We sell welding power sources through dealers, and their customers, mostly small fabrication shops, keep asking for a ready-made welding cell. I need a six-axis arc welding robot arm to go with our 350 A source, complete on its pedestal with wire spool, feeder and torch. Plan on 400 a year at a middle price: it has to look and last like a proper industrial arm, but shops compare quotes.

It carries 6 kg, with the weight up to 100 mm in front of the tool face and 80 mm off its axis, and reaches 1445 mm to the wrist centre. The three big axes should manage 180° a second, the whole arm should swing 150° to each side, and it should repeat within ±0.1 mm. It must weld once right round an upright pipe without stopping, and the torch lead mustn't snag on clamps near the seam. We buy the torch: gas-cooled, with a 32 mm lead that has no swivel and stands 220° of twist each way. The spool is the usual 300 mm, 15 kg one. The wire is live, so nothing it touches may connect to the earthed arm. Our cabinet has 220 V drives.

Some things are fixed. The arm's foot takes four M16 bolts on a 296 mm square, 750 mm above the floor, and the pedestal gets 600 × 600 mm of floor. The tool face has six M4 on a 60 mm circle. Without pedestal, spool, feeder and torch the arm must stay under 250 kg, because that's what dealers' hoists lift. Expect spatter, grinding dust and unheated shops. A dealer's fitter must be able to renew the cables in the turning base on site, without lifting the arm off. And if the control runs away at full speed on a big axis, I want to replace a small part, not a casting.

---

**What the reach and the 6 kg ask of each joint**

I split the reach into 165 mm from the turning axis to the shoulder, 600 mm of lower arm, and a forearm whose wrist centre lies 648 mm ahead of the elbow and 205 mm above it. That diagonal is 680 mm, so the total is 1445 mm.

The worst static case is the arm stretched level. With estimated link masses, J2 carries 31 kg × 0.30 m + 26 × 0.65 + 11 × 1.02 + 5 × 1.28 + 6 × 1.50 = 53 kg m, or about 520 N m. J3 carries about 150 N m. J4 and J5 see the payload 215 mm from the wrist centre plus the wrist's own weight, about 15 N m. J4 also turns the forearm's 11 kg, under 100 mm off its axis: at most 11 N m more, of 31 rated. J6 sees 6 kg at 80 mm, 4.7 N m.

J1 carries no weight but has to swing about 70 kg m² when stretched. A peak of 1500 N m gives 21 rad/s², which reaches 180°/s in 0.15 s.

**Where the torch lead runs**

A lead hung beside the wrist is cheap, but it catches on clamps. So J4 and J6 are hollow, and J5's drive sits to one side. The lead passes a 50 mm sleeve at J4 and a 44 mm bore in the tool flange, which leaves 6 mm round its 32 mm.

Enclosing it all the way fails at J5: a 32 mm lead can't fold through 129° inside a wrist 106 mm across. The forearm is therefore open on one side, and the lead bows out there, about 185 mm from the forearm's axis, well behind the torch.

With the torch upright, J6 keeps it pointed at the pipe while J1, J2, J3 and J5 carry it round. The lead allows 440° in all against the 360° needed.

The feeder sits behind the elbow, nearly in line with J4, so the torch lead is short. On the base it would save 9 kg up there, but the stiff lead would then have to cross every joint.

**Turning the base without wringing the cables**

Nine cables and a gas tube cross J1. Through a hollow reducer, 168° over half a metre of free cable is 336° a metre. I put the J1 motor on the axis instead, over a solid reducer, and lay the cables in a rolling U in the ring between the base's column (radius 74 mm) and its drum wall (130 mm inside). In the U, with the turn round the column, they bend at about six diameters at the tightest. Nylon tape lines the drum wall and the shelf that carries the upper run.

The loop's ends are tied to a bracket in the rear duct and a hanger under the hood. With hood and connector box off, a fitter draws a new loop in with a cord.

**Three cycloidal joints**

J1 and J2 each have a 2 kW motor and a 121:1 cycloidal reducer. The motor's 6.4 N m × 121 is 774 N m, above the reducer's rated 600. Its limit of 4500 rpm gives 223°/s. J3 has 750 W and a smaller unit rated 167 N m. The reducers' own bearings carry the arm, so the lower arm needs only one side; a fork would need a second bearing at each end.

Six M14 screws on a 96 mm circle hold the arm to J2. At 1500 N m each must pass 5.2 kN, and friction under about 100 kN of preload gives 12 kN.

**J4: a wheel with a hole in it**

A hollow strain wave unit with a 50 mm bore would be far stronger than 31 N m needs, and heavy at the elbow. A size 20 unit sits in a lobe beside the axis instead and drives a 68-tooth hollow wheel from a 47-tooth pinion.

Each gear's teeth are cut 0.08 mm thinner than nominal. At the wheel's 68 mm radius, 0.16 mm of play becomes 1.2 mm at a nozzle 500 mm away. So the pinion is split, and four die springs turn its halves apart: 4 × 36.8 N/mm × 5 mm × 33 mm = 24 N m, or 35 N m at the wheel, above the rated 31.

**J5 and J6: motors kept out of the wrist**

Two 100 W motors in the wrist would add 1.4 kg at the worst place and block the bore. They lie in the forearm's root and drive by toothed belts. J5 has 24:44 and a 50:1 strain wave unit, which gives 29 N m before losses and is rated 22. J6 has 16:80 and a ten-tooth pinion on a 62-tooth crown wheel, 31:1 in all, rated 9. An outrigger bearing takes the J6 belt's pull off its motor's shaft.

**Iron below, aluminium above**

One kilogram at the wrist centre costs J2 12.6 N m when stretched. Elbow, forearm and wrist housing are therefore A356. The turntable and lower arm are ductile iron, and the base is grey iron. At 400 a year sand patterns pay and dies don't, so the walls have draft and milling is mostly kept to seats, pads and joint faces. Brackets, hood and shroud are laser-cut and bent. The J4 and J6 gears are 16MnCr5, case-hardened. Motors, reducers, bearings, belts, feeder and torch are bought.

**Keeping 350 A off the robot**

The spool turns on a plastic hub, the wire coupling sits in acetal bushes, and the feeder stands on acetal insulators with its screw heads in acetal cups. The torch bolts to a 16 mm phenolic disc in which its screws end. Two 35 mm² cables carry the current, 5 A/mm² at 350 A.

**What gives way in a runaway**

At J1 a soft 25 mm pin bends at about 20 kN: (25³ − 9³)/6 × 355 MPa over a 43.5 mm lever. The stretched arm's 500 J then takes about 25 mm of bending. A motor still pushing with 1500 N m, 9.7 kN at the dog, makes that about 48 mm, more than the lever, so the dog could pass: pin and boss must be made stronger. At J2 the end of a soft steel plate is crushed; 340 J over 4 mm is 85 kN. At each end of J3's travel an aluminium buffer is upset, since a casting would take the blow if the lugs met directly. About 10 kg m² at 240°/s hold 88 J. The buffer, 12 mm thick and 12 long, takes up 1.36 cm³ × 120 MPa × ln(12/7) = 88 J while it shortens to 7 mm. The elbow's lugs stand back 11 mm for the buffers, which keeps J3's travel. J2's plate unscrews and J3's buffers pull out in place. J1's pin stands under the turntable's rim, so the arm has to come off the base to renew it.

**Building and servicing it**

The turntable gets its reducers on the bench, goes onto the base, and is screwed on from below before the base meets the pedestal. Cable loop, connector box, motors, lower arm, the finished elbow and the finished forearm follow, then torch, harness, feeder and spool. Grease ports are reached from outside. Each axis is zeroed with a pin or a two-pin gauge in reamed holes. The wrist motors' leads plug in at both ends, but renewing them means taking out the forearm's screws and drawing the J4 guide sleeve. The forearm would then drop, so two M4 screws are sunk into the J4 wheel under the inner clamp, where they stay in and hold it; the wheel itself can't pass the J4 cover. Forearm, wrist and payload, 11, 5 and 6 kg, pull at this joint with 78 N m, which is 1.1 kN in each screw against about 4 kN of preload. The heads leave 2.25 mm of steel under the bearing, where those of M5 screws would leave 1.5.

**Check against the brief**

- Payload 6 kg: met on static torque at every axis, by estimated masses; J2 and J3 are the closest, 520 of 600 and 150 of 167 N m.
- Reach: met, 1445 mm.
- 180°/s at the big axes: met, 217, 217 and 240.
- Swing of 150° each side: met, 168°.
- ±0.1 mm: to be tested. J6 has no sprung gear; its play depends on a picked shim and on lapping.
- Once round a pipe: met, 440° of twist available.
- Lead clear of clamps: met at the wrist; the bow over the forearm still needs room.
- Live wire isolated: met by layout; each arm needs an insulation test.
- 220 V drives: met, all six motors are rated for 220 V.
- Spool: met, 300 mm and 15 kg.
- Foot, height and tool face: met, four M16 on 296 mm, 750 mm up, and six M4 on 60 mm. Floor: met, 480 × 540 mm.
- Under 250 kg: to be tested by weighing the first one; 215 kg is specified.
- Base cables renewed on site: met, with the arm in place. Those for the arm run on unbroken to the elbow, so its harness and hose have to be opened too.
- Runaway: missed at J1 with the present pin, and at J3 where the belt cover strikes first. To be tested at J1, J2 and both ends of J3, with the motor still pushing.
- Life: not shown; it has to be worked out for reducers, belts and cable loop.
- Spatter, dust and cold: gaskets and seals are in place; to be tested.
- Middle price: not costed.

Some other limits stay open. The controller must hold J3 under 78° over part of J4's range, J3 above −75° with the arm far back, and J2 under 138° when J1 is past −130°. In its own runaway it can't, and J3 may drive the belt cover, a casting, onto the lower arm: an earlier stop or a crushable pad is needed. J4 to J6 have no hard stops; J4 and J6 twist the torch lead together, so to save it their sum needs an independent cut-off. The J6 pinion and crown wheel are replaced as a pair.

design.py (build123d, millimetres) builds the pieces and their assembly, and ends with product, the parts list, where each made piece names the folder of its shop programs. Its other words: bodies: what moves as one, the first standing still; joins: how the copies of a body hold; joints: a tree, each at 0 in the pose drawn; couples: gears, screws, belts and cables; cables: drawn only; order: each copy with the way it comes from, and how far; show: about six seconds of the product at work; stands: false if it is held, hung or bolted down; mounted: what a wall, door or bench holds; slack: loose by nature, but captive; yearly: how many are made in a year; spec: the ratings, loads, sizes and flows of such a product; drives: what moves each axis; tools: tool points with their payload; unit: two parts of one bought reducer or screw. Part 1 of 6:

FILE: design.py
"""Six-axis hollow-wrist arc welding robot, 6 kg, 1445 mm reach, on its pedestal with wire spool, feeder and torch."""

import math
from functools import cache
from typing import NamedTuple

from build123d import *


# ---------------------------------------------------------------- axes and pose
PEDESTAL_H = 750
SHOULDER_X, SHOULDER_Z = 165, 415  # J2 from the middle of the foot
ARM_L = 600  # J2 to J3
ELBOW_Z = 205  # J3 to J4
FOREARM_L = 648  # J3 to the wrist centre
FLANGE_X = 100  # wrist centre to the tool flange
POSE = {"J1": -22.5, "J2": 37, "J3": 24, "J4": 61.5, "J5": 25, "J6": -107}  # from the upright arm with a level forearm
TRAVEL = {"J1": (-168, 168), "J2": (-97, 145), "J3": (-125, 95), "J4": (-183, 183), "J5": (-126, 129), "J6": (-360, 360)}
TORCH_TWIST = 220  # the torch lead has no swivel: the controller holds J4 + J6 within so many degrees of zero, where the lead is fitted untwisted

# Each link's frame has x forward, y to the robot's left and z up when all axes are at zero.
TABLE = Pos(0, 0, PEDESTAL_H)
BASE = TABLE * Rot(0, 0, -POSE["J1"])
ARM = TABLE * Pos(SHOULDER_X, 0, SHOULDER_Z) * Rot(0, POSE["J2"], 0)
ELBOW = ARM * Pos(0, 0, ARM_L) * Rot(0, POSE["J3"], 0)
FOREARM = ELBOW * Pos(FOREARM_L, 0, ELBOW_Z) * Rot(POSE["J4"], 0, 0)
WRIST = FOREARM * Rot(0, POSE["J5"], 0)
TOOL = WRIST * Rot(POSE["J6"], 0, 0)
FRAMES = {"base": BASE, "turntable": TABLE, "lower arm": ARM, "elbow": ELBOW, "forearm": FOREARM, "wrist": WRIST, "flange": TOOL}

FRONT, BACK, LEFT, RIGHT, UP, DOWN = (1, 0, 0), (-1, 0, 0), (0, 1, 0), (0, -1, 0), (0, 0, 1), (0, 0, -1)
CUT = Mode.SUBTRACT

# ---------------------------------------------------------------- shop standards
PITCH = {3: 0.5, 4: 0.7, 5: 0.8, 6: 1, 8: 1.25, 10: 1.5, 12: 1.75, 14: 2, 16: 2}
TAP_DRILL = {3: 2.5, 4: 3.3, 5: 4.2, 6: 5, 8: 6.8, 10: 8.5, 12: 10.2, 14: 12, 16: 14}
CLEAR = {3: 3.4, 4: 4.5, 5: 5.5, 6: 6.6, 8: 9, 10: 11, 12: 13.5, 14: 15.5, 16: 18, 20: 22}
HEAD = {3: 5.5, 4: 7, 5: 8.5, 6: 10, 8: 13, 10: 16, 12: 18, 14: 21, 16: 24}  # ISO 4762 head diameters
KEY = {3: 2.5, 4: 3, 5: 4, 6: 5, 8: 6, 10: 8, 12: 10, 14: 12, 16: 14}  # and their hexagon keys
POINT, JIG_POINT = 140, 118  # drill point angles, on the machines and in a jig
LEAD = 0.6  # lead-in chamfer of seats and spigots
PLAY = 0.04  # a spigot is so much under its bore
PRESS = 0.008  # and a pressed ring so much over
DOWEL_TIGHT, DOWEL_FREE = -0.02, 0.05  # a dowel's holes are reamed so much off its size
LINK_DOWEL = (6, 16)  # a diamond pin: it clocks a link to its reducer, and leaves the centring to the pilot
DIAMOND_LAND, DIAMOND_FLANK, DIAMOND_NECK = 1, 30, (5.4, 1)  # as DIN 6321 form C; in its hole the pin gives 0.15 toward the joint's axis and away from it
EDGE_BREAK = 0.4
ZEROED_AT = {"J1": 100, "J2": 30, "J3": 0, "J4": 0, "J5": 0, "J6": 90}  # here a pin or a two-pin gauge enters a reamed hole on each side of the joint
NIP = 0.15  # a clamp stands so far off its flange, so that it bears on the bearing's ring whatever their tolerances
DRAFT = 1.2  # degrees, on cast walls
CENTRE_DEPTH = 2  # of a shaft's centre hole
BACKLASH = 0.08  # each gear's teeth are so much thinner


# ---------------------------------------------------------------- features
def polar(r, degrees, centre=(0, 0)):
    return centre[0] + r * math.cos(math.radians(degrees)), centre[1] + r * math.sin(math.radians(degrees))


def spin(degrees):
    return Rot(0, 0, degrees)


def ring(pcd, count, start=0):
    return [polar(pcd / 2, start + 360 * k / count) for k in range(count)]


def corners(dx, dy, centre=(0, 0)):
    return [(centre[0] + i * dx / 2, centre[1] + j * dy / 2) for i, j in ((1, 1), (-1, 1), (-1, -1), (1, -1))]


def facing(out, origin=(0, 0, 0)):
    """A plane through origin that looks along out. Its x is the link's x, or the link's y if it looks along x."""
    return Plane(origin, x_dir=(0, 1, 0) if out[0] else (1, 0, 0), z_dir=out)


def radial(on, r, degrees, z):
    """A plane that looks outward, at the radius r from the normal of the plane on; its x runs along that normal."""
    return Plane(on.from_local_coords((*polar(r, degrees), z)), on.z_dir, on.from_local_coords(polar(1, degrees)) - on.origin)


def outline(*points):
    """A face through corners (x, y), or (x, y, radius) where they are rounded."""
    edges, marks = [], []
    for before, here, after in zip(points[-1:] + points[:-1], points, points[1:] + points[:1]):
        at = Vector(here[:2])
        if len(here) == 2 or not here[2]:
            marks.append([at])
            continue
        a, b = (Vector(before[:2]) - at).normalized(), (Vector(after[:2]) - at).normalized()
        half = math.acos(a.dot(b)) / 2
        run = here[2] / math.tan(half)
        marks.append([at + a * run, at + (a + b).normalized() * (here[2] / math.sin(half) - here[2]), at + b * run])
    for here, after in zip(marks, marks[1:] + marks[:1]):
        if len(here) == 3:
            edges.append(Edge.make_three_point_arc(*here))
        if (here[-1] - after[0]).length > 1e-6:
            edges.append(Edge.make_line(here[-1], after[0]))
    return upward(Face(Wire(edges)))


def upward(face):
    return face if face.normal_at().Z > 0 else -face


def rect(x0, x1, y0, y1, r=0):
    return outline((x0, y0, r), (x1, y0, r), (x1, y1, r), (x0, y1, r))


def round_face(d, centre=(0, 0)):
    return Face(Wire.make_circle(d / 2, Plane(centre)))


def hexagon(across_flats):
    return outline(*ring(across_flats / math.cos(math.pi / 6), 6))


def belted(*circles):
    """The face inside a string drawn anticlockwise round circles (x, y, r); it bends inward round those with a negative r."""
    runs = []
    for (x0, y0, r0), (x1, y1, r1) in zip(circles, circles[1:] + circles[:1]):
        side = math.degrees(math.atan2(y1 - y0, x1 - x0) - math.acos((r0 - r1) / math.hypot(x1 - x0, y1 - y0)))
        runs.append((side, polar(r0, side, (x0, y0)), polar(r1, side, (x1, y1))))
    edges = []
    for (x, y, r), (came, _, start), (goes, end, far) in zip(circles, runs[-1:] + runs[:-1], runs):
        if r:
            sweep = (goes - came) % 360 - 360 * (r < 0)
            edges.append(Edge.make_three_point_arc(start, polar(r, came + sweep / 2, (x, y)), end))
        edges.append(Edge.make_line(end, far))
    return upward(Face(Wire(edges)))


def sector(r0, r1, start, end):
    middle = (start + end) / 2
    inner, outer = ([polar(r, a) for a in (start, middle, end)] for r in (r0, r1))
    return upward(Face(Wire([Edge.make_three_point_arc(*outer), Edge.make_line(outer[2], inner[2]), Edge.make_three_point_arc(*inner[::-1]), Edge.make_line(inner[0], outer[0])])))


def strip(t, *points):
    """The section of bent sheet. One face runs through the points, and the metal lies to their left; a bend's inside radius is t, or a point's third value."""
    ways = [(Vector(b[:2]) - Vector(a[:2])).normalized() for a, b in zip(points, points[1:])]
    near, far = [], []
    for point, came, goes in zip(points, ways[:1] + ways, ways + ways[-1:]):
        turn, r = came.cross(goes).Z, point[2] if len(point) > 2 else t
        mitre = Vector(point[:2]) + Vector(UP).cross(came + goes) * (t / (1 + came.dot(goes)))
        near.append((*point[:2], r + t * (turn > 0) if turn else 0))
        far.append((mitre.X, mitre.Y, r + t * (turn < 0) if turn else 0))
    return outline(*near, *far[::-1])


def gear(module, teeth, shift=0, addendum=1):
    """Involute spur teeth with a 20 degree pressure angle, one of them on +x."""
    pitch, alpha = module * teeth / 2, math.radians(20)
    base, root, tip = pitch * math.cos(alpha), pitch + module * (shift - 1.25), pitch + module * (shift + addendum)
    half = (math.pi / 2 + 2 * shift * math.tan(alpha) - BACKLASH / module) / teeth + math.tan(alpha) - alpha
    foot = root + 0.3 * module
    radii = [foot + (tip - foot) * k / 4 for k in range(5)]
    flank = [(r, math.degrees(half - math.tan(a := math.acos(min(base / r, 1))) + a)) for r in radii]
    flank.insert(0, (root, flank[0][1] + math.degrees(0.3 * module / root)))
    edges = []
    for k in range(teeth):
        middle, step = 360 * k / teeth, 360 / teeth
        rise, fall = ([polar(r, middle + side * a) for r, a in flank] for side in (-1, 1))
        edges += [Edge.make_spline(rise), Edge.make_three_point_arc(rise[-1], polar(tip, middle), fall[-1]), Edge.make_spline(fall[::-1]),
                  Edge.make_three_point_arc(fall[0], polar(root, middle + step / 2), polar(root, middle + step - flank[0][1]))]
    return upward(Face(Wire(edges)))


def prism(face, z0, z1, on=Plane.XY, mode=Mode.ADD, taper=0):
    """Extrudes a face from z0 to z1 along the plane's normal; with taper it narrows toward z1."""
    if not taper:
        return extrude(on.offset(z0) * face, amount=z1 - z0, dir=on.z_dir, mode=mode)
    top = face.outer_wire().offset_2d(-abs(z1 - z0) * math.tan(math.radians(taper)), kind=Kind.INTERSECTION)
    return loft([on.offset(z0) * face, on.offset(z1) * Face(top)], ruled=True, mode=mode)


def across(face, y0, y1, mode=Mode.ADD, taper=0):
    """Extrudes a side view (x, z) from y0 to y1."""
    return prism(face, -y0, -y1, Plane.XZ, mode, taper)


def along(face, x0, x1, mode=Mode.ADD, taper=0):
    """Extrudes a front view (y, z) from x0 to x1."""
    return prism(face, x0, x1, Plane.YZ, mode, taper)


def disc(d, z0, z1, on=Plane.XY, mode=Mode.ADD, at=(0, 0)):
    return prism(round_face(d, at), z0, z1, on, mode)


def turned(*profile, on=Plane.XY, mode=Mode.ADD):
    """Revolves a profile of (radius, z) corners about the plane's normal."""
    return revolve(on.location * (Plane.XZ * outline(*profile)), Axis(on.origin, on.z_dir), mode=mode)


def shaft_end(d, z, toward):
    """Two profile corners: the chamfered end of a diameter that lies toward +z or -z of z, from the face to the flank."""
    return [(d / 2 - LEAD, z), (d / 2, z + toward * LEAD)]


def ring_solid(inside, outside, z0, z1, on=Plane.XY, mode=Mode.ADD):
    return turned((inside / 2, z0), (outside / 2, z0), (outside / 2, z1), (inside / 2, z1), on=on, mode=mode)


def bead(a, b, r):
    """A round rib from a to b."""
    length = (Vector(b) - Vector(a)).length
    return turned((0, 0), (r, 0, r - 0.5), (r, length, r - 0.5), (0, length), on=Plane(a, z_dir=Vector(b) - Vector(a)))


def lug(on, r0, r1, span, z0, z1):
    """A cast stop lug: part of a ring, with draft toward z1."""
    d = abs(z1 - z0) * math.tan(math.radians(2))
    turn = math.degrees(d / r0)
    return loft([on.offset(z0) * sector(r0, r1, *span), on.offset(z1) * sector(r0 + d, r1 - d, span[0] + turn, span[1] - turn)], ruled=True)


class Holes(NamedTuple):
    """Like holes that enter the plane from its outside."""
    on: Plane
    at: list
    d: float
    depth: float
    kind: str = "drill"  # or "tap", "ream"
    blind: bool = False
    sunk: tuple = ()  # counterbore: diameter, depth
    fine: float = 0  # pitch of a fine thread
    through: float = 0  # the drill goes on so far under a short thread
    point: float = POINT

    @property
    def pitch(self):
        return self.fine or PITCH.get(self.d, 0)

    @property
    def core(self):
        """The drill's diameter."""
        return {"drill": self.d, "ream": round(self.d - 0.2, 1), "tap": self.d - self.fine if self.fine else TAP_DRILL.get(self.d)}[self.kind]

    @property
    def drilled(self):
        """How deep the drill's full diameter goes."""
        return self.through or self.depth + self.blind * {"drill": 0, "ream": 1, "tap": 2 * self.pitch}[self.kind]

    def threads(self):
        ends = [[list(self.on.from_local_coords((x, y, -z))) for z in (0, self.depth)] for x, y in self.at]
        return [{"male": False, "d": self.d, "pitch": self.pitch, "from": a, "to": b} for a, b in ends]

    def seats(self, lift=0):
        """Where the heads of the screws in these holes bear."""
        return [self.on.location * Pos(x, y, lift - (self.sunk[1] if self.sunk else 0)) for x, y in self.at]


def clearance(on, at, m, depth, sunk=()):
    return Holes(on, at, CLEAR[m], depth, sunk=sunk)


def tapped(on, at, m, depth, blind=True):
    return Holes(on, at, m, depth, "tap", blind)


def grease_ports(on, at, through, blind=False):
    return Holes(on, at, 10, min(12, through), "tap", blind, fine=1, through=through)


def reamed(on, at, d, depth, blind=True):
    return Holes(on, at, round(d, 2), depth, "ream", blind)


def zero_hole(on, at, d, depth):
    """Reamed to its bottom."""
    return reamed(on, [at], d, depth)._replace(through=depth, point=JIG_POINT)


def link_dowel(on, at, fit=DOWEL_TIGHT):
    """The dowel is pressed half-way into one piece; the other slides over it."""
    return reamed(on, [at], LINK_DOWEL[0] + fit, LINK_DOWEL[1] / 2 + (fit > 0))


def drill(*tables):
    for h in tables:
        r, core = h.d / 2, h.core / 2
        mouth = [(0, 0), (h.sunk[0] / 2, 0), (h.sunk[0] / 2, -h.sunk[1]), (r, -h.sunk[1])] if h.sunk else [(0, 0), (r, 0)]
        run_out = [(core, -h.depth), (core, -h.drilled)] if h.drilled > h.depth else []
        tip = h.drilled + h.blind * core / math.tan(math.radians(h.point / 2))
        tool = Solid.revolve(Plane.XZ * outline(*mouth, (r, -h.depth), *run_out, (0, -tip)), 360, Axis.Z)
        add([h.on.location * Pos(x, y) * tool for x, y in h.at], mode=CUT)


class Seat(NamedTuple):
    """A machined round recess that enters the plane from its outside; a fit is H7 and has a lead-in."""
    on: Plane
    d: float
    depth: float
    fit: bool = True


def bore(*seats, stock=0):
    """Cuts the seats; with stock, as they are cored in the casting, which leaves those under 45 to the mill."""
    for s in seats:
        r, lead = s.d / 2, LEAD * s.fit
        if not stock:
            turned((0, 0), *([(r + lead, 0)] if lead else []), (r, -lead), (r, -s.depth), (0, -s.depth), on=s.on, mode=CUT)
        elif s.d >= 45:
            disc(s.d - 2 * stock, stock, stock - s.depth, s.on, CUT)


class Pad(NamedTuple):
    """A milled flat about the plane's origin."""
    on: Plane
    dx: float
    dy: float
    above: float = 40


def skim(pad):
    prism(rect(-pad.dx / 2, pad.dx / 2, -pad.dy / 2, pad.dy / 2, 10), 0, pad.above, pad.on, CUT)


# ---------------------------------------------------------------- bought drive units
class Motor(NamedTuple):
    """AC servo motor. z = 0 is its flange's face, and its shaft points to +z."""
    size: int
    pilot: int
    pilot_h: float
    pcd: int
    screw: int
    flange: int
    stator: int  # lengths from the flange's face
    brake: int
    length: int
    shaft: int
    shaft_l: int
    key: int  # 0: a flat


MOTOR_130 = Motor(130, 110, 6, 145, 8, 12, 92, 118, 140, 22, 55, 6)  # J1 and J2
MOTOR_80 = Motor(80, 70, 3, 90, 6, 8, 86, 120, 135, 19, 35, 6)  # J3
MOTOR_60 = Motor(60, 50, 3, 70, 5, 7, 54, 84, 96, 14, 30, 5)  # J4
MOTOR_40 = Motor(40, 30, 2.5, 46, 4, 6, 48, 78, 96, 8, 30, 0)  # J5 and J6
SHAFT_FLAT = 0.5


class Cycloid(NamedTuple):
    """Two-stage cycloidal reducer. z = 0 is the face of its case's flange that seats, and its output looks to +z."""
    od: int
    flange: int
    pcd: int
    screw: int
    spigot: int
    spigot_l: int
    nose: int
    out_d: int
    out_z: int
    out_pcd: int
    out_screw: int
    motor_z: int
    gear_d: int


CYCLOID_60 = Cycloid(190, 20, 175, 8, 160, 28, 34, 135, 40, 96, 14, -64, 34)  # J1 and J2
CYCLOID_20 = Cycloid(145, 16, 132, 6, 120, 28, 29, 100, 35, 68, 10, -49, 30)  # J3
CASE_SCREWS, CYCLOID_RATIO = 16, 121
OUT_ANGLES = [pair + side for pair in (90, 210, 330) for side in (-18, 18)]  # the carrier's screws stand in three pairs
OUT_DOWEL, OUT_GREASE = 30, 270  # its dowel hole and its grease hole lie between the pairs
OUT_RECESS = 4  # depth of the pilot that takes a carrier

WAVE_RATIO = 50  # both strain wave units are size 20
WAVE_OD, WAVE_PCD, WAVE_SHAFT, WAVE_CUP = 95, 84, 26, 50.8
W4_FLANGE, W4_BODY, W4_DEPTH, W4_OUT_Z, W4_OUT_D, W4_OUT_PCD = 8, 74, 25.5, 19, 62, 46  # cup type, at J4
W5_RING, W5_BODY, W5_LENGTH, W5_PCD, W5_INPUT, W5_BORE, W5_PILOT = 16, 70, 34, 56, 58, 16, 60  # hat type, at J5


def case_holes(c):
    return ring(c.pcd, CASE_SCREWS, 180 / CASE_SCREWS)


def carrier_holes(c, turn=0):
    return [polar(c.out_pcd / 2, a + turn) for a in OUT_ANGLES]


def motor_holes(m):
    return ring(m.pcd, 4, 45)


# ---------------------------------------------------------------- base, in its own frame
FOOT_HALF, FOOT_T, FOOT_WAIST, FOOT_BOLTS = 180, 22, 144, 296
DRUM_R, DRUM_WALL, DRUM_H, DRUM_BLEND = 142, 12, 231, 6
J1_MOTOR_Z = 372
J1_CASE_Z = 284
J1_OUT_Z = J1_CASE_Z - CYCLOID_60.out_z
POST_R, POST_BORE_R, POST_TOP_T = 74, 62, 28  # the column that carries the J1 reducer
DUCT_HALF, DUCT_H, SPIGOT_WALL = 94, 168, 10
BOX_FRONT, BOX_BACK, BOX_HALF, BOX_LOW, BOX_HIGH, BOX_T = -181, -271, 87, 26, 166, 4
BOX_LAP = 16  # the box slides so far over the duct
DUCT_END, DUCT_SHOULDER = BOX_FRONT - BOX_LAP, -FOOT_HALF
J1_STOP_X, J1_STOP_D, J1_STOP_SEAT = -157, 25, 40
STOP_BOSS_HALF, STOP_BOSS_LOW = 26, 116  # it hangs from the duct's roof
FRONT_RIB_HALF, FRONT_RIB_FLAT, FRONT_RIB_HOLES = 15, (137, 198), (16, (75, 176))  # its milled top: x, from this height; its four holes: gap, heights
SHELF_SPAN, SHELF_Z = (142, 226), (176, 192)  # carries the upper run of the harness loop, and the J1 drain runs through it; its ends are round
DRAIN_ANGLE, DRAIN_Z, DRAIN_R = 150, sum(SHELF_Z) / 2, CYCLOID_60.out_pcd / 2
J1_CLOCK = -DRAIN_ANGLE - OUT_GREASE  # the carrier is turned so that its grease hole lies over the drain
LID_Z = (40, 152)  # heights of the side lids' screws
LIFT_PAD, LIFT_PAD_Z, LIFT_BLEND = (-178, -116, 129), 36, 14  # a pad beside each rear bolt takes a transport bracket: x from, to, y to
LIFT_SCREWS, FOOT_PINS = corners(38, 224, (-147, 0)), [(-108, -140), (-108, 140)]  # the pins' holes are for dowels that a user may set the foot by
LAP_X = BOX_FRONT - BOX_LAP / 2
BOX_TOP_SCREWS = [(LAP_X, -55), (LAP_X, 55)]


def drum_r(z, at_foot=DRUM_R):
    return at_foot - (z - FOOT_T) * math.tan(math.radians(DRAFT))


BASE_SEAT = Seat(facing(UP, (0, 0, J1_OUT_Z + OUT_RECESS)), CYCLOID_60.out_d, OUT_RECESS)
BASE_STOP_SEAT = Seat(facing(UP, (J1_STOP_X, 0, DUCT_H)), J1_STOP_D, J1_STOP_SEAT)
BASE_FEET = clearance(facing(UP, (0, 0, FOOT_T)), corners(FOOT_BOLTS, FOOT_BOLTS), 16, FOOT_T, (34, 2))
BASE_CARRIER = clearance(facing(DOWN, (0, 0, J1_OUT_Z - POST_TOP_T)), carrier_holes(CYCLOID_60, J1_CLOCK), 14, POST_TOP_T, (23, 2))
BASE_TOOLING = Holes(BASE_FEET.on, [polar(102, a) for a in (75, 15, -45, -105)], 8, FOOT_T)  # they hold the casting on the mill
BASE_DOWEL = link_dowel(Plane.XY.offset(J1_OUT_Z), polar(CYCLOID_60.out_pcd / 2, -J1_CLOCK - OUT_DOWEL), DOWEL_TIGHT / 2)  # grey iron bears less
DUCT_FLOOR = BOX_LOW + BOX_T + SPIGOT_WALL
BASE_EARTH = tapped(facing(BACK, (DUCT_END, 0, DUCT_FLOOR - SPIGOT_WALL / 2)), [(56, 0)], 4, 8)
BASE_LOOP = BASE_EARTH._replace(at=[(-17, 0), (7, 0)])  # for the bracket that the harness loop is tied to
BASE_DRAIN = grease_ports(radial(Plane.XY, drum_r(DRAIN_Z), DRAIN_ANGLE, DRAIN_Z), [(0, 0)], round(drum_r(DRAIN_Z) - DRAIN_R + 9), True)._replace(point=JIG_POINT)
BASE_PINS, BASE_LIFT = Holes(BASE_FEET.on, FOOT_PINS, 10, FOOT_T), tapped(facing(UP, (0, 0, LIFT_PAD_Z)), LIFT_SCREWS, 10, 18)
BASE_HOLES = [BASE_FEET, BASE_CARRIER, BASE_TOOLING, BASE_DOWEL, BASE_PINS, BASE_LIFT, BASE_EARTH, BASE_LOOP, BASE_DRAIN,
              Holes(BASE_DOWEL.on, [polar(DRAIN_R, DRAIN_ANGLE)], 6, J1_OUT_Z - DRAIN_Z - 2),
              tapped(BASE_STOP_SEAT.on.offset(-J1_STOP_SEAT), [(0, 0)], 8, DUCT_H - J1_STOP_SEAT - STOP_BOSS_LOW, False),
              zero_hole(facing(FRONT, (FRONT_RIB_FLAT[0], 0, 215)), (0, 0), 6, 7),
              *(tapped(facing(FRONT, (drum_r(z, FOOT_WAIST), 0, z)), [(side * FRONT_RIB_HOLES[0] / 2, 0) for side in (-1, 1)], 4, 6) for z in FRONT_RIB_HOLES[1]),
              tapped(facing(UP, (0, 0, BOX_HIGH - BOX_T)), BOX_TOP_SCREWS, 4, SPIGOT_WALL, False),
              *(tapped(facing((0, side, 0), (LAP_X, side * BOX_HALF, 0)), [(0, -side * z) for z in LID_Z], 4, 6) for side in (-1, 1))]


def foot_outline():
    side = [(FOOT_HALF, -FOOT_HALF, 32), (FOOT_HALF, -104, 30), (FOOT_WAIST, -62, 60), (FOOT_WAIST, 62, 60), (FOOT_HALF, 104, 30)]
    right, left = [(y, -x, r) for x, y, r in side], [(-y, x, r) for x, y, r in side]
    return outline(*right, *side, *left, (-FOOT_HALF, FOOT_HALF, 32))


def duct_spigot():
    return rect(-BOX_HALF, BOX_HALF, BOX_LOW + BOX_T, BOX_HIGH - BOX_T, 4)


def duct_way():
    return rect(SPIGOT_WALL - BOX_HALF, BOX_HALF - SPIGOT_WALL, DUCT_FLOOR, BOX_HIGH - BOX_T - SPIGOT_WALL, 6)


@cache
def base_casting(stock=0, cored=True):
    lean = math.tan(math.radians(DRAFT)) * (DRUM_H - FOOT_T)
    top, rim = DRUM_H + stock, BASE_SEAT.on.origin.Z + stock
    with BuildPart() as base:
        turned((0, 0), (FOOT_HALF, 0), (FOOT_HALF, FOOT_T - 0.1), (DRUM_R, FOOT_T - 0.1, DRUM_BLEND), (DRUM_R - lean, top), (0, top))
        prism(foot_outline(), FOOT_T, top, mode=Mode.INTERSECT, taper=DRAFT)
        prism(foot_outline(), FOOT_T, -stock, taper=DRAFT)
        prism(rect(DUCT_END - 2 * stock, -60, -DUCT_HALF, DUCT_HALF, 3), FOOT_T, BOX_HIGH, taper=DRAFT)
        prism(rect(DUCT_SHOULDER - 2, J1_STOP_X + 16, -STOP_BOSS_HALF, STOP_BOSS_HALF, 4), BOX_HIGH, DUCT_H + stock, taper=5)  # pad for the J1 stop
        prism(rect(POST_R, FOOT_WAIST, -FRONT_RIB_HALF - 3, FRONT_RIB_HALF + 3, 7), FOOT_T, top, taper=DRAFT)
        if not stock:
            prism(rect(FRONT_RIB_FLAT[0], FOOT_HALF, -40, 40), FRONT_RIB_FLAT[1], top, mode=CUT)
            along(rect(-120, 120, FOOT_T, 200), DUCT_END - 5, DUCT_SHOULDER, CUT)
            along(duct_spigot(), DUCT_END, DUCT_SHOULDER)
        for side in (-1, 1):  # the pads, and their blends into the duct
            y, z = side * (DUCT_HALF - 1 + LIFT_BLEND), LIFT_PAD_Z - 0.2 + LIFT_BLEND
            prism(rect(*LIFT_PAD[:2], *sorted((side * BOX_HALF, side * LIFT_PAD[2])), 6), FOOT_T, LIFT_PAD_Z, taper=3)
            along(rect(*sorted((side * BOX_HALF, y)), FOOT_T, z) - round_face(2 * LIFT_BLEND, (y, z)), LIFT_PAD[0] + 1, LIFT_PAD[1] - 12)
        turned((0, top), (POST_R, top), (POST_R, rim), (0, rim))
        if cored:
            turned((POST_R, FOOT_T, 8), (DRUM_R - DRUM_WALL, FOOT_T, 8), (DRUM_R - DRUM_WALL - lean, top), (POST_R, top), mode=CUT)  # the harness loop lies here
            turned((0, -stock), (POST_BORE_R, -stock), (POST_BORE_R, J1_OUT_Z - POST_TOP_T, 2), (0, J1_OUT_Z - POST_TOP_T), mode=CUT)
            along(duct_way(), DUCT_END - BOX_LAP, -POST_R - 16, CUT)
            prism(rect(DUCT_SHOULDER, DRUM_WALL - DRUM_R + 2, -STOP_BOSS_HALF, STOP_BOSS_HALF, 10), STOP_BOSS_LOW, BOX_HIGH - 6)
            shelf = (POST_R - 4, DRUM_R - DRUM_WALL + 2)
            prism(sector(*shelf, *SHELF_SPAN), *SHELF_Z)
            for angle in SHELF_SPAN:
                disc(SHELF_Z[1] - SHELF_Z[0] - 0.2, *shelf, radial(Plane.XY, 0, angle, DRAIN_Z))
            prism(belted(*((*polar(r, DRAIN_ANGLE), 11) for r in (DRAIN_R - 7, POST_BORE_R))), SHELF_Z[0] - 2, J1_OUT_Z - POST_TOP_T + 1)  # boss for the drain
            bore(BASE_SEAT, BASE_STOP_SEAT, stock=stock)
    return base.part


def make_base():
    with BuildPart() as base:
        add(base_casting())
        drill(*BASE_HOLES)
    return base.part


# ---------------------------------------------------------------- turntable, in its own frame
DISC_R, DISC_Z, DISC_T = 158, 233, 11
DOME = [(243, 146), (256, 141), (272, 136), (288, 130), (304, 122), (316, 111), (324, 96), (331, 78), (338, 64), (346, 52)]  # height, radius
STRUT_FOOT, STRUT_SLOPE = 130, 0.9  # the front strut: x at the disc, and its run per rise
STRUT_WEB_SIDE, STRUT_WEB_FRONT = [(60, 238), (125, 238), (210, 336), (160, 336)], [(30, 238), (88, 238), (88, 246), (42, 336), (30, 336)]  # the web on its far side, in two views
BARREL_R, BARREL_NEAR, BARREL_FAR, BARREL_BORE = 102, -78, 47, 180
J2_MOTOR_Y = BARREL_NEAR - CYCLOID_60.motor_z
J2_OUT_Y = BARREL_NEAR - CYCLOID_60.out_z
TOWER_HALF, TOWER_BACK, WELL_HALF = 76, -76, 68  # the J1 motor stands in a well between two webs
WEB_END, WEB_SWEEP = (-95, 340), (-174, 650, -306)  # the webs' rear corner, and the circle that their hollow edge follows
EYE_AT, EYE_Z = (168, -23), 524
SPOOL_PAD_Z, SPOOL_PAD_SCREWS = 312, corners(60, 16, (-10, 141))
HOOD_BACK, HOOD_T, HOOD_TAB, HOOD_SCREW_Z, HOOD_SCREW_GAP = -162.5, 4, 54, 258, 60
CLAMP_PAD, CLAMP_PAD_Z, CLAMP_PAD_SCREWS = (-112, -92), 268, [(-12, 0), (12, 0)]  # the harness leaves the hood over this pad
DOG_R, DOG_SPIGOT, PAD_STOCK = 154, (22, 30), 3.5
DOG_BLOCK = (120, 172, 22, 292)  # it carries the dog: x from, to, half width, top
ZERO_PAD_R, J2_ZERO = DISC_R + 3, (110, 81)  # the pad on the rim that J1 is zeroed by, and J2's hole from its axis
J2_STOP_R, J2_STOP_SPAN, J2_STOP_T = (97, 124), (220, 288), 15
J2_STOP_BOLTS, J2_STOP_JACK = [polar(sum(J2_STOP_R) / 2, a) for a in (229, 274)], polar(105, 253)
# In an overrun at full speed the arm's lug upsets the soft plate's end, 240 mm2 at about 85 kN, by 4, which takes up the stretched arm's 340 J. The plate is renewed after that.
J2_STOP_PINS, J2_STOP_DOWEL, J2_STOP_GRIP = [polar(sum(J2_STOP_R) / 2, a) for a in (241, 263)], (12, 24), 9  # two hardened dowels stand so far in its back, and bear 160 kN without the bolts
STRUT_HOLLOW = [(103, 250), (124, 250), (140, 286, 10), (168, 292, 10), (182, 309, 6), (132, 316, 30), (103, 334, 6)]
HARNESS_WAY, HARNESS_THROAT = (-140, -101, 52), (-86, DISC_Z + 6, J1_CASE_Z - 3)  # the slot through the dome: x from, to, half width; beside the reducer's flange it is wider: x to, z from, to
HANGER_SCREWS = [(-150, 16), (-150, 44)]  # on the hood's pad

J1_CASE = facing(DOWN, (0, 0, J1_CASE_Z))
J2_CASE = facing(RIGHT, (SHOULDER_X, BARREL_NEAR, SHOULDER_Z))
J1_MOTOR = facing(UP, (0, 0, J1_MOTOR_Z))
J2_MOTOR = facing(LEFT, (SHOULDER_X, J2_MOTOR_Y, SHOULDER_Z))
CASE_ROOM = CYCLOID_60.spigot_l + 2
TABLE_J1_SEATS = [Seat(J1_CASE.offset(24), CYCLOID_60.od + 6, 24, False), Seat(J1_CASE, CYCLOID_60.spigot, CASE_ROOM)]
TABLE_J2_SEAT = Seat(J2_CASE, CYCLOID_60.spigot, CASE_ROOM)
TABLE_J2_WELL = Seat(J2_MOTOR.offset(TOWER_HALF - J2_MOTOR_Y), BARREL_BORE, TOWER_HALF - J2_MOTOR_Y, False)
TABLE_PILOTS = [Seat(on, MOTOR_130.pilot, gap - CASE_ROOM) for on, gap in ((J1_MOTOR, J1_MOTOR_Z - J1_CASE_Z), (J2_MOTOR, -CYCLOID_60.motor_z))]  # through to the reducers' seats
TABLE_DOG_SEAT = Seat(facing(DOWN, (DOG_R, 0, DISC_Z)), *DOG_SPIGOT)
TABLE_DOG = tapped(TABLE_DOG_SEAT.on.offset(-TABLE_DOG_SEAT.depth), [(0, 0)], 8, 13)
TABLE_DOWELS = [link_dowel(on, (CYCLOID_60.pcd / 2, 0)) for on in (J1_CASE, J2_CASE)]
TABLE_STOP_DOWELS = reamed(J2_CASE, J2_STOP_PINS, J2_STOP_DOWEL[0] + DOWEL_TIGHT, J2_STOP_DOWEL[1] - J2_STOP_GRIP)
TABLE_LOOP = tapped(facing(UP, (0, 0, CLAMP_PAD_Z)), HANGER_SCREWS, 5, 9)
TABLE_ZEROS = [zero_hole(radial(Plane.XY, ZERO_PAD_R, -ZEROED_AT["J1"], DISC_Z + 8), (0, 0), 6, 10), zero_hole(J2_CASE.offset(TOWER_HALF + BARREL_NEAR), polar(*J2_ZERO), 6, 12)]
TABLE_PORTS = [grease_ports(facing(LEFT, (0, TOWER_HALF, J1_MOTOR_Z - 24)), [(-22, 0), (22, 0)], 30),  # J1's filler and vent
               grease_ports(facing(FRONT, (SHOULDER_X + BARREL_R, J2_MOTOR_Y - 17, SHOULDER_Z)), [(0, 0)], 49)]  # J2's vent
TABLE_HOLES = [TABLE_DOG, *TABLE_DOWELS, TABLE_STOP_DOWELS, *(tapped(on, case_holes(CYCLOID_60), 8, 17) for on in (J1_CASE, J2_CASE)),
               *(tapped(on, motor_holes(MOTOR_130), 8, 15) for on in (J1_MOTOR, J2_MOTOR)),
               tapped(J2_CASE, J2_STOP_BOLTS, 10, 18),
               tapped(facing(UP, (0, 0, EYE_Z)), [EYE_AT], 12, 24),
               tapped(facing(UP, (0, 0, SPOOL_PAD_Z)), SPOOL_PAD_SCREWS, 8, 14),
               tapped(facing(UP, (*CLAMP_PAD, CLAMP_PAD_Z)), CLAMP_PAD_SCREWS, 5, 10),
               tapped(facing(BACK, (HOOD_BACK + HOOD_T, 0, HOOD_SCREW_Z)), [(-HOOD_SCREW_GAP / 2, 0), (HOOD_SCREW_GAP / 2, 0)], 5, 10), *TABLE_PORTS,
               TABLE_LOOP, *TABLE_ZEROS]


def shoulder_side():
    """The turntable seen from the side: front strut, barrel and the webs' hollow sweep."""
    low = DISC_Z + DISC_T - 4
    return belted((WEB_END[0] - 4, low, 0), (STRUT_FOOT, low, 0), (SHOULDER_X, SHOULDER_Z, BARREL_R), WEB_SWEEP, (WEB_END[0] + 7, WEB_END[1] - 4, 7))


def dome_section(z, r):
    """The dome's circle, drawn out where it flows into the webs and the strut."""
    front, side, points = STRUT_FOOT + STRUT_SLOPE * (z - DOME[0][0]) - 8, TOWER_HALF - 2.5, []
    for angle in range(0, 360, 6):
        x, y = polar(1, angle)
        tower = ((x / (front if x > 0 else -TOWER_BACK + 8)) ** 16 + (y / (BARREL_FAR - 3 if x > 0.45 and y > 0 else side)) ** 16) ** (-1 / 16)
        points.append((*polar((r ** 9 + tower ** 9) ** (1 / 9), angle), z))
    return Face(Wire([Edge.make_spline(points, periodic=True, parameters=list(range(len(points) + 1)))]))


def j2_stop_room():
    """The dome is milled back where the stop lies."""
    r0, r1 = J2_STOP_R[0] - 10, J2_STOP_R[1] + 2
    room = sector(r0, r1, J2_STOP_SPAN[0] - 5, J2_STOP_SPAN[1] + 5)
    return room.fillet_2d(9, room.vertices())


def both_ways(face, near, far):
    """A pad that has draft to both sides of the parting at y = 0."""
    for y in (near, far):
        across(face, 0, y, taper=DRAFT)


@cache
def turntable_casting(stock=0, cored=True):
    with BuildPart() as table:
        both_ways(shoulder_side(), -TOWER_HALF, TOWER_HALF)
        prism(outline((10, TOWER_HALF + 3), (52, TOWER_HALF - 1, 40), (118, BARREL_FAR, 60), (280, BARREL_FAR), (280, 100), (10, 100)), DISC_Z, EYE_Z, mode=CUT)
        fillet([e for e in table.edges() if abs(e.center().Y) > BARREL_FAR - 0.1 and abs(e.tangent_at().Z) < 0.9999 and e.center().Z > DISC_Z + DISC_T], 4)
        loft([dome_section(*row) for row in DOME])
        turned((0, DISC_Z - stock), (DISC_R, DISC_Z - stock), (DISC_R, DISC_Z + DISC_T, 4), (0, DISC_Z + DISC_T))
        with BuildPart():
            extrude(Plane.XZ.offset(-STRUT_WEB_FRONT[0][0]) * outline(*STRUT_WEB_SIDE), amount=-60, taper=3)
            along(outline(*STRUT_WEB_FRONT), 0, 2 * SHOULDER_X, Mode.INTERSECT)
        prism(rect(TOWER_BACK, WELL_HALF + 4, -WELL_HALF, WELL_HALF, 14), 320, J1_MOTOR_Z + stock)
        with BuildSketch(J2_CASE.offset(stock)):  # land for the reducer's flange and the stop
            Circle(CYCLOID_60.od / 2 + 0.5)
            add(sector(J2_STOP_R[0] - 6, J2_STOP_R[1] - 1, J2_STOP_SPAN[0] + 1, 280))
        extrude(amount=-5 - stock)
        across(belted((45, 358, 9), (45, 396, 9)), 1 - TOWER_HALF, -TOWER_HALF - 1.5, taper=25)  # pad for the foundry's mark
        both_ways(rect(EYE_AT[0] - 19, EYE_AT[0] + 19, EYE_Z - 24, EYE_Z + PAD_STOCK, 3), -42, 4)
        across(rect(-55, 35, DISC_Z + 5, SPOOL_PAD_Z + PAD_STOCK + 1, 4), 70, 159, taper=DRAFT)
        across(rect(CLAMP_PAD[0] - 21, CLAMP_PAD[0] + 40, DISC_Z + 4, CLAMP_PAD_Z + PAD_STOCK + 1, 3), -30, CLAMP_PAD[1] - 9, taper=DRAFT)
        both_ways(rect(HOOD_BACK + HOOD_T - PAD_STOCK, -124, DISC_Z + 3, CLAMP_PAD_Z + PAD_STOCK, 2), -HOOD_TAB, HOOD_TAB)
        prism(belted((DOG_BLOCK[0], 0, DOG_BLOCK[2] + 4), (DOG_BLOCK[1] - DOG_BLOCK[2], 0, DOG_BLOCK[2])), DISC_Z - stock, DOG_BLOCK[3])
        prism(spin(-ZEROED_AT["J1"]) * rect(DISC_R - 16, ZERO_PAD_R, -9, 9, 2), DISC_Z - stock, DISC_Z + 17)
        across(belted(*((*polar(r, J2_ZERO[1], (SHOULDER_X, SHOULDER_Z)), 9) for r in (BARREL_R - 10, J2_ZERO[0]))), 0, -TOWER_HALF, taper=DRAFT)
        if not stock:
            for pad in TABLE_PADS:
                skim(pad)
            prism(j2_stop_room(), 0, J2_STOP_T, J2_CASE, CUT)
        if cored:
            prism(rect(-WELL_HALF - 20, WELL_HALF, -WELL_HALF, WELL_HALF, 12), J1_MOTOR_Z + stock, EYE_Z, mode=CUT)
            turned((0, DISC_Z - stock), (132, DISC_Z - stock), (130, 252, 10), (118, TABLE_J1_SEATS[0].on.origin.Z, 4), (0, TABLE_J1_SEATS[0].on.origin.Z), mode=CUT)
            across(outline(*STRUT_HOLLOW), -50, 30, CUT)
            back, front, half = HARNESS_WAY
            prism(rect(back, front, -half, half, 12), HARNESS_THROAT[1], 345, mode=CUT)
            prism(rect(back, HARNESS_THROAT[0], -half, half, 12), *HARNESS_THROAT[1:], mode=CUT)
            bore(*TABLE_J1_SEATS, TABLE_DOG_SEAT, TABLE_J2_SEAT, TABLE_J2_WELL, *(way._replace(depth=way.depth + 2 * stock) for way in TABLE_PILOTS), stock=stock)
    return table.part


TABLE_PADS = [Pad(facing(UP, (EYE_AT[0], -19, EYE_Z)), 52, 52), Pad(facing(UP, (-5, 144, SPOOL_PAD_Z)), 130, 52),
              Pad(facing(UP, (CLAMP_PAD[0] - 4, CLAMP_PAD[1] - 5, CLAMP_PAD_Z)), 54, 28), Pad(facing(BACK, (HOOD_BACK + HOOD_T, 0, HOOD_SCREW_Z - 3)), 2 * HOOD_TAB + 8, 42),
              Pad(facing(UP, (-147, 33, CLAMP_PAD_Z)), 36, 66)]


def make_turntable():
    with BuildPart() as table:
        add(turntable_casting())
        drill(*TABLE_HOLES)
    return table.part


# ---------------------------------------------------------------- lower arm, J2 at its origin
HUB2_R, HUB3_R = 80, 66
ARM_BACK_R, ARM_FRONT_R = 3600, 900  # its convex back and hollow front
ARM_OUT, ARM_MID, ARM_IN, ARM_IN_LOW = -213, -180, -146, -128  # outer face, widest line, inner face, inner face at the shoulder
ARM_EDGE, WINDOW_EDGE = 12, 2
ARM_WALL, ARM_HOLLOW = 8, (96, 520)
J3_CASE_Y = -95
J3_OUT_Y = J3_CASE_Y - CYCLOID_20.out_z
HUB2_FLOOR, HUB3_FLOOR = -152, -163
LOW_WINDOW = ((0, 0, 64), (-12, 104, 46))
TOP_WINDOW = ((0, ARM_L, 51), (-19, 497, 36))
ARM_PAD_Y = ARM_OUT - 2
LOW_PLATE_Y, LOW_PLATE_SCREWS, TOP_PLATE_Y, TOP_PLATE_SCREWS = -182, [(-54, 27), (44, 46)], -186, [(-44, 571), (28, 552)]
HOSE_BRACKET_AT, HOSE_BRACKET_GAP = [(-27, 217), (-27, 422)], 32
J2_LUG_SPAN, J2_LUG_R, J2_LUG_Y = (75, 121), (101, 128), BARREL_NEAR - 6  # it meets the J2 stop at -100 and +148 degrees
J3_LUG_SPAN, J3_LUG_R, J3_LUG_Y = (256, 284), (82, 98), J3_CASE_Y - 3
J3_ZERO = (sum(J3_LUG_R) / 2, sum(J3_LUG_SPAN) / 2)
BOSS_D = 17  # under the harness plates

ARM_SEATS = [Seat(facing(LEFT, (0, J2_OUT_Y + OUT_RECESS, 0)), CYCLOID_60.out_d, OUT_RECESS), Seat(facing(LEFT, (0, J3_OUT_Y + OUT_RECESS, ARM_L)), CYCLOID_20.out_d, OUT_RECESS)]
ARM_J2 = clearance(facing(RIGHT, (0, HUB2_FLOOR, 0)), carrier_holes(CYCLOID_60), 14, J2_OUT_Y - HUB2_FLOOR, (23, 14))
ARM_J3 = clearance(facing(RIGHT, (0, HUB3_FLOOR, ARM_L)), carrier_holes(CYCLOID_20), 10, J3_OUT_Y - HUB3_FLOOR, (18, 11))
ARM_PLUGS = [Holes(h.on, [polar(c.out_pcd / 2, OUT_GREASE)], 10, 14, "tap", sunk=(17, 3), fine=1, through=h.depth) for h, c in ((ARM_J2, CYCLOID_60), (ARM_J3, CYCLOID_20))]  # grease ports
ARM_PADS = facing(RIGHT, (0, ARM_PAD_Y, 0))
HOSE_SCREWS = [(x + side * HOSE_BRACKET_GAP / 2, z) for x, z in HOSE_BRACKET_AT for side in (-1, 1)]
ARM_BOSSES = [tapped(facing(RIGHT, (0, y, 0)), at, 5, 9) for y, at in ((LOW_PLATE_Y, LOW_PLATE_SCREWS), (TOP_PLATE_Y, TOP_PLATE_SCREWS))]
ARM_EARTH = tapped(facing(RIGHT, (0, HUB2_FLOOR - 5, 0)), [(-3, 72)], 4, 8)  # on a boss behind the harness plate
ARM_DOWELS = [link_dowel(seat.on.offset(-OUT_RECESS), polar(c.out_pcd / 2, -OUT_DOWEL))._replace(through=LINK_DOWEL[1] / 2, point=JIG_POINT) for seat, c in zip(ARM_SEATS, (CYCLOID_60, CYCLOID_20))]
ARM_ZEROS = [reamed(facing(LEFT, (0, J2_LUG_Y, 0)), [polar(J2_ZERO[0], -J2_ZERO[1] - ZEROED_AT["J2"])], 6, 58, False),  # through the stop lug, from the window
             zero_hole(facing(LEFT, (0, J3_LUG_Y, ARM_L)), polar(J3_ZERO[0], -J3_ZERO[1]), 6, 10)]
ARM_HOLES = [ARM_J2, ARM_J3, *ARM_PLUGS, *ARM_BOSSES, ARM_EARTH, tapped(ARM_PADS, HOSE_SCREWS, 6, ARM_WALL + 2, False), *ARM_DOWELS, *ARM_ZEROS]


def arm_outline(inset=0):
    """Two hubs, joined by a long convex arc behind and a hollow one in front."""
    hubs, ends = ((0, HUB2_R), (ARM_L, HUB3_R)), []
    for r, sign in ((ARM_FRONT_R, 1), (ARM_BACK_R, -1)):
        d0, d1 = (r + sign * hub for _, hub in hubs)
        z = (d0 ** 2 - d1 ** 2 + ARM_L ** 2) / (2 * ARM_L)
        centre = Vector(math.sqrt(d0 ** 2 - z ** 2), z)
        toward = [(Vector(0, at) - centre).normalized() for at in (0, ARM_L / 2, ARM_L)]
        ends.append([centre + way * (r + sign * inset) for way in toward])
    front, back = ends
    arcs = [front, (front[2], (0, ARM_L + HUB3_R - inset), back[2]), back[::-1], (back[0], (0, inset - HUB2_R), front[0])]
    return upward(Face(Wire([Edge.make_three_point_arc(*arc) for arc in arcs])))


def arm_sweep(inset=0):
    """All that lies beyond the inner face, which sweeps toward the shoulder; seen from the front."""
    y0, y1 = ARM_IN_LOW - inset, ARM_IN - inset
    return outline((y0, -100), (y0, 70, 900), (y1, 280, 900), (y1, 700), (0, 700), (0, -100))

@cache
def arm_casting(stock=0, cored=True):
    with BuildPart() as arm:
        across(arm_outline(), ARM_MID, ARM_OUT, taper=DRAFT)
        across(arm_outline(), ARM_MID, ARM_IN_LOW + 5, taper=DRAFT)
        along(arm_sweep(), -120, 120, CUT)
        fillet([e for e in arm.edges() if e.bounding_box().max.Y < ARM_OUT + 0.1], ARM_EDGE)
        fillet([e for e in arm.edges() if e.bounding_box().min.Y > ARM_MID + 1 and (e.geom_type != GeomType.LINE or abs(e.tangent_at().X) < 0.999)], ARM_EDGE)
        if cored:
            with BuildPart(mode=CUT) as hollow:  # the harness runs through it
                across(arm_outline(ARM_WALL) & rect(-120, 120, *ARM_HOLLOW), ARM_OUT + ARM_WALL, ARM_IN_LOW)
                fillet(hollow.faces().sort_by(Axis.Y)[0].edges(), 4)
                along(arm_sweep(ARM_WALL), -120, 120, CUT)
        for seat, r, root in zip(ARM_SEATS, (HUB2_R - 4, HUB3_R - 5), (ARM_IN_LOW - 14, ARM_IN - 9)):
            turned((0, stock), (r - 2, stock), (r, root - seat.on.origin.Y), (0, root - seat.on.origin.Y), on=seat.on)
        lug(facing(RIGHT), *J2_LUG_R, J2_LUG_SPAN, -ARM_IN_LOW + 7, -J2_LUG_Y)  # J2 stop lug
        lug(facing(RIGHT, (0, 0, ARM_L)), *J3_LUG_R, J3_LUG_SPAN, -ARM_IN + 3, -J3_LUG_Y)  # J3 stop lug
        for x, z in HOSE_BRACKET_AT:
            across(rect(x - 29, x + 29, z - 13, z + 13, 8), ARM_OUT + 2, ARM_PAD_Y - stock, taper=5)
        if cored:
            for window, floor in ((LOW_WINDOW, HUB2_FLOOR), (TOP_WINDOW, HUB3_FLOOR)):
                across(belted(*window), ARM_PAD_Y - 3, floor, CUT, taper=1.5)
                fillet([e for e in arm.edges(Select.NEW) if e.bounding_box().max.Y < ARM_OUT + WINDOW_EDGE], WINDOW_EDGE)
            turned((0, -1), (29, -1), (24, 3), (0, 3), on=ARM_J2.on)
            for bosses in (*ARM_BOSSES, ARM_EARTH):
                for at in bosses.at:
                    across(round_face(BOSS_D, at), HUB2_FLOOR + 1, bosses.on.origin.Y - stock, taper=2)
                    if not stock:
                        disc(BOSS_D, 0, 35, bosses.on, CUT, at)
        bore(*ARM_SEATS, stock=stock)
    return arm.part


def make_lower_arm():
    with BuildPart() as arm:
        add(arm_casting())
        drill(*ARM_HOLES)
    return arm.part


# ---------------------------------------------------------------- elbow, J3 at its origin
HUB_R, J3_MOTOR_Y = 75, J3_CASE_Y - CYCLOID_20.motor_z
J4_MODULE, J4_PINION, J4_WHEEL = 2, 47, 68
LOBE_ANGLE = -63  # of the pinion from J4, seen from the front
LOBE = polar(J4_MODULE * (J4_PINION + J4_WHEEL) / 2, LOBE_ANGLE, (0, ELBOW_Z))
CASE_R, LOBE_R, CASE_WALL = 81, 59, 8
CASE_BACK, LOBE_BACK, CASE_FLOOR, CASE_FRONT, CASE_COVER_T = 172, 160, 202, 232, 8
J4_BEARING = (80, 120, 16)
J4_CLAMP_X = CASE_FLOOR + NIP
J4_BEARING_X = J4_CLAMP_X - J4_BEARING[2]
J4_RING_PCD, W4_SEAT_X, J4_PLATE_PCD, J4_PLATE_T = 132, 190, 100, 14
RAIL_Z, RAIL_SCREWS = 78, corners(28, 14, (22, -64))  # they stand behind the ends of the J3 case's threads
SHROUD_SCREWS = [(196, 204), (196, 240)]  # x, z on the gear case's side
RAIL_PAD, SHROUD_PAD = (-4, 48, J3_CASE_Y + 3, J3_MOTOR_Y - 4), (184, 208, 193, 251)
NECK_Y, NECK_T = J3_CASE_Y + 2, 22
NECK_SIDE = [(26, -53), (222, 52, 70), (229, 150), (176, 150), (140, 104, 120), (70, 64, 80), (30, 58)]  # the neck's wall, seen from the side
NECK_FLOOR = [(40, -42, -52), (100, -9, -18), (150, 22, 26), (CASE_BACK + 8, 49, 44)]  # x, underside, reach in y
CASE_RIBS = [((180, 10), (222, -42)), ((184, 28), (222, -19)), ((197, 35), (222, 4))]  # under the gear case
J3_STOP_SPAN = (J3_LUG_SPAN[1] + TRAVEL["J3"][1] - 360, 58)  # the front stop; at each end the arm's lug meets a buffer 1 degree beyond J3's travel
J3_BUFFER, J3_BUFFER_SPIGOT, J3_BUFFER_AT = (12, 12), (6, 8), (89, 9.5)  # diameters and lengths; its axis from J3's and from the reducer's face
J3_REAR_STOP_SPAN, J3_REAR_STOP_FACE = (96, J3_LUG_SPAN[0] + TRAVEL["J3"][0]), 1 - J3_BUFFER[1]  # its cast seat, which then bears 24 kN at half the yield stress
J3_REAR_STOP_Z, LUG_DRAFT = (17, -10, -23, -43), 2  # the seat's tip, widest line, back and rib, from the reducer's face
J4_SEAL = (80, 100, 10)  # one at each end of the gear case


def gear_case_outline(inset=0):
    """The gear case seen from the front: barrel, lobe, and the flat side that the neck joins."""
    side = J3_CASE_Y + 20
    return belted((*LOBE, LOBE_R - inset), (0, ELBOW_Z, CASE_R - inset), (side, 228, 18 - inset), (side + 22, 104, 40 - inset))


J3_CASE = facing(RIGHT, (0, J3_CASE_Y, 0))
J3_MOTOR = facing(LEFT, (0, J3_MOTOR_Y, 0))
J3_BUFFER_SEAT = Plane(J3_CASE.location * spin(J3_REAR_STOP_SPAN[1]) * Pos(J3_BUFFER_AT[0], J3_REAR_STOP_FACE, J3_REAR_STOP_Z[1]) * Rot(LUG_DRAFT - 90, 0, 0))
ELBOW_BUFFER = zero_hole(J3_BUFFER_SEAT, (0, J3_REAR_STOP_Z[1] - J3_BUFFER_AT[1]), J3_BUFFER_SPIGOT[0] + DOWEL_TIGHT, J3_BUFFER_SPIGOT[1] + 1)
J3_FRONT_SEAT = Plane(J3_CASE.location * spin(J3_STOP_SPAN[0]) * Pos(J3_BUFFER_AT[0], -J3_REAR_STOP_FACE, J3_REAR_STOP_Z[1]) * Rot(90 - LUG_DRAFT, 0, 0))
ELBOW_FRONT_BUFFER = ELBOW_BUFFER._replace(on=J3_FRONT_SEAT, at=[(0, J3_BUFFER_AT[1] - J3_REAR_STOP_Z[1])])
J4_AXIS, J4_LOBE = facing(FRONT, (0, 0, ELBOW_Z)), facing(FRONT, (0, *LOBE))
CASE_RIM = [tuple(gear_case_outline(CASE_WALL / 2).outer_wire().position_at(k / 14))[:2] for k in range(14)]
J4_COVER_SCREWS, J4_COVER_DOWELS = [at for k, at in enumerate(CASE_RIM) if k % 7], CASE_RIM[::7]
J4_RING_SCREWS, W4_SCREWS = ring(J4_RING_PCD, 12, LOBE_ANGLE + 15), ring(WAVE_PCD, 12, LOBE_ANGLE + 15)
ELBOW_J3_SEAT = Seat(J3_CASE, CYCLOID_20.spigot, CYCLOID_20.spigot_l + 2)
ELBOW_J3_PILOT = Seat(J3_MOTOR, MOTOR_80.pilot, -CYCLOID_20.motor_z - ELBOW_J3_SEAT.depth)
ELBOW_MOTOR_FACE = Seat(J3_MOTOR.offset(20), 2 * HUB_R + 1, 20, False)
ELBOW_BEARING = Seat(J4_AXIS.offset(CASE_FLOOR), J4_BEARING[1], CASE_FLOOR - J4_BEARING_X)
ELBOW_RELIEF = Seat(J4_AXIS.offset(J4_BEARING_X), 106, 1, False)
ELBOW_THROAT = Seat(J4_AXIS.offset(J4_BEARING_X), 92, J4_BEARING_X - CASE_BACK, False)
ELBOW_SEAL = Seat(facing(BACK, (CASE_BACK, 0, ELBOW_Z)), J4_SEAL[1], J4_SEAL[2] + 0.5)
ELBOW_W4_FLANGE = Seat(J4_LOBE.offset(CASE_FLOOR), WAVE_OD + 2, CASE_FLOOR - W4_SEAT_X, False)
ELBOW_W4_SEAT = Seat(J4_LOBE.offset(W4_SEAT_X), W4_BODY, W4_SEAT_X - LOBE_BACK)
FILLER, J4_ZERO_X = (208, 0, ELBOW_Z + CASE_R + 7), 223  # top of the gear case's boss
J4_DRAIN = (FILLER[0], LOBE[0], LOBE[1] - LOBE_R - 2)
J3_PORT_AT, J3_CLAMP_GAP, J3_FACE_STEP = (3, -50), 36, (-60, 3)  # on the motor's face: a plug between two threads for a cable clamp, and a step down to the hub's rim
ELBOW_PORTS = [grease_ports(J3_MOTOR, [J3_PORT_AT], ELBOW_J3_PILOT.depth),  # J3's outlet, which vents it too
               grease_ports(facing(UP, FILLER), [(0, 0)], 17), grease_ports(facing(DOWN, J4_DRAIN), [(0, 0)], 13)]  # J4's filler and drain
ELBOW_DOWEL = link_dowel(J3_CASE, (CYCLOID_20.pcd / 2, 0))
PLUG_SCREW_Z = 213
ELBOW_PLUG_SCREWS = tapped(facing(BACK, (CASE_BACK, 0, PLUG_SCREW_Z)), [(-80, 0), (-66, 0)], 4, 8)  # for the wrist leads' bracket
ELBOW_ZEROS = [reamed(J3_CASE.offset(-1.5), [polar(*J3_ZERO)], 6, 12, False), zero_hole(facing(UP, (J4_ZERO_X, *FILLER[1:])), (0, 0), 6, 8)]
ELBOW_HOLES = [ELBOW_DOWEL, tapped(J3_CASE, case_holes(CYCLOID_20), 6, 16), tapped(J3_MOTOR, motor_holes(MOTOR_80), 6, 14),
               tapped(J4_AXIS.offset(CASE_FLOOR), J4_RING_SCREWS, 4, 10), tapped(J4_LOBE.offset(W4_SEAT_X), W4_SCREWS, 3, 9),
               tapped(facing(FRONT, (CASE_FRONT, 0, 0)), J4_COVER_SCREWS, 4, 9), reamed(facing(FRONT, (CASE_FRONT, 0, 0)), J4_COVER_DOWELS, 4 + DOWEL_TIGHT, 6),
               tapped(facing(BACK, (LOBE_BACK, *LOBE)), ring(J4_PLATE_PCD, 8, 22.5), 4, 12),
               tapped(facing(UP, (0, 0, RAIL_Z)), RAIL_SCREWS, 6, 13), tapped(facing(RIGHT, (0, J3_CASE_Y, 0)), SHROUD_SCREWS, 5, 10), *ELBOW_PORTS, *ELBOW_ZEROS, ELBOW_BUFFER, ELBOW_FRONT_BUFFER, ELBOW_PLUG_SCREWS,
               tapped(J3_MOTOR, [(J3_PORT_AT[0] + side * J3_CLAMP_GAP / 2, J3_PORT_AT[1]) for side in (-1, 1)], 5, 8)]


def floor_section(x, low, reach):
    near = NECK_Y + 12
    return Plane.YZ.offset(x) * outline((near, low, 1), (reach, low - 3, 4), (reach, low + 9, 4), (near + 12, low + 16, 6), (near + 4, low + 30, 1), (near, low + 30, 1))


def j3_rear_stop(inside):
    (start, end), outside = J3_REAR_STOP_SPAN, J3_LUG_R[1]
    return spin(end) * outline((inside, J3_REAR_STOP_FACE), polar(inside, start - end), polar(outside, start - end), (outside, J3_REAR_STOP_FACE))


def j3_front_stop(inside):
    (start, end), outside = J3_STOP_SPAN, J3_LUG_R[1]
    return spin(start) * outline((inside, -J3_REAR_STOP_FACE), (outside, -J3_REAR_STOP_FACE), polar(outside, end - start), polar(inside, end - start))
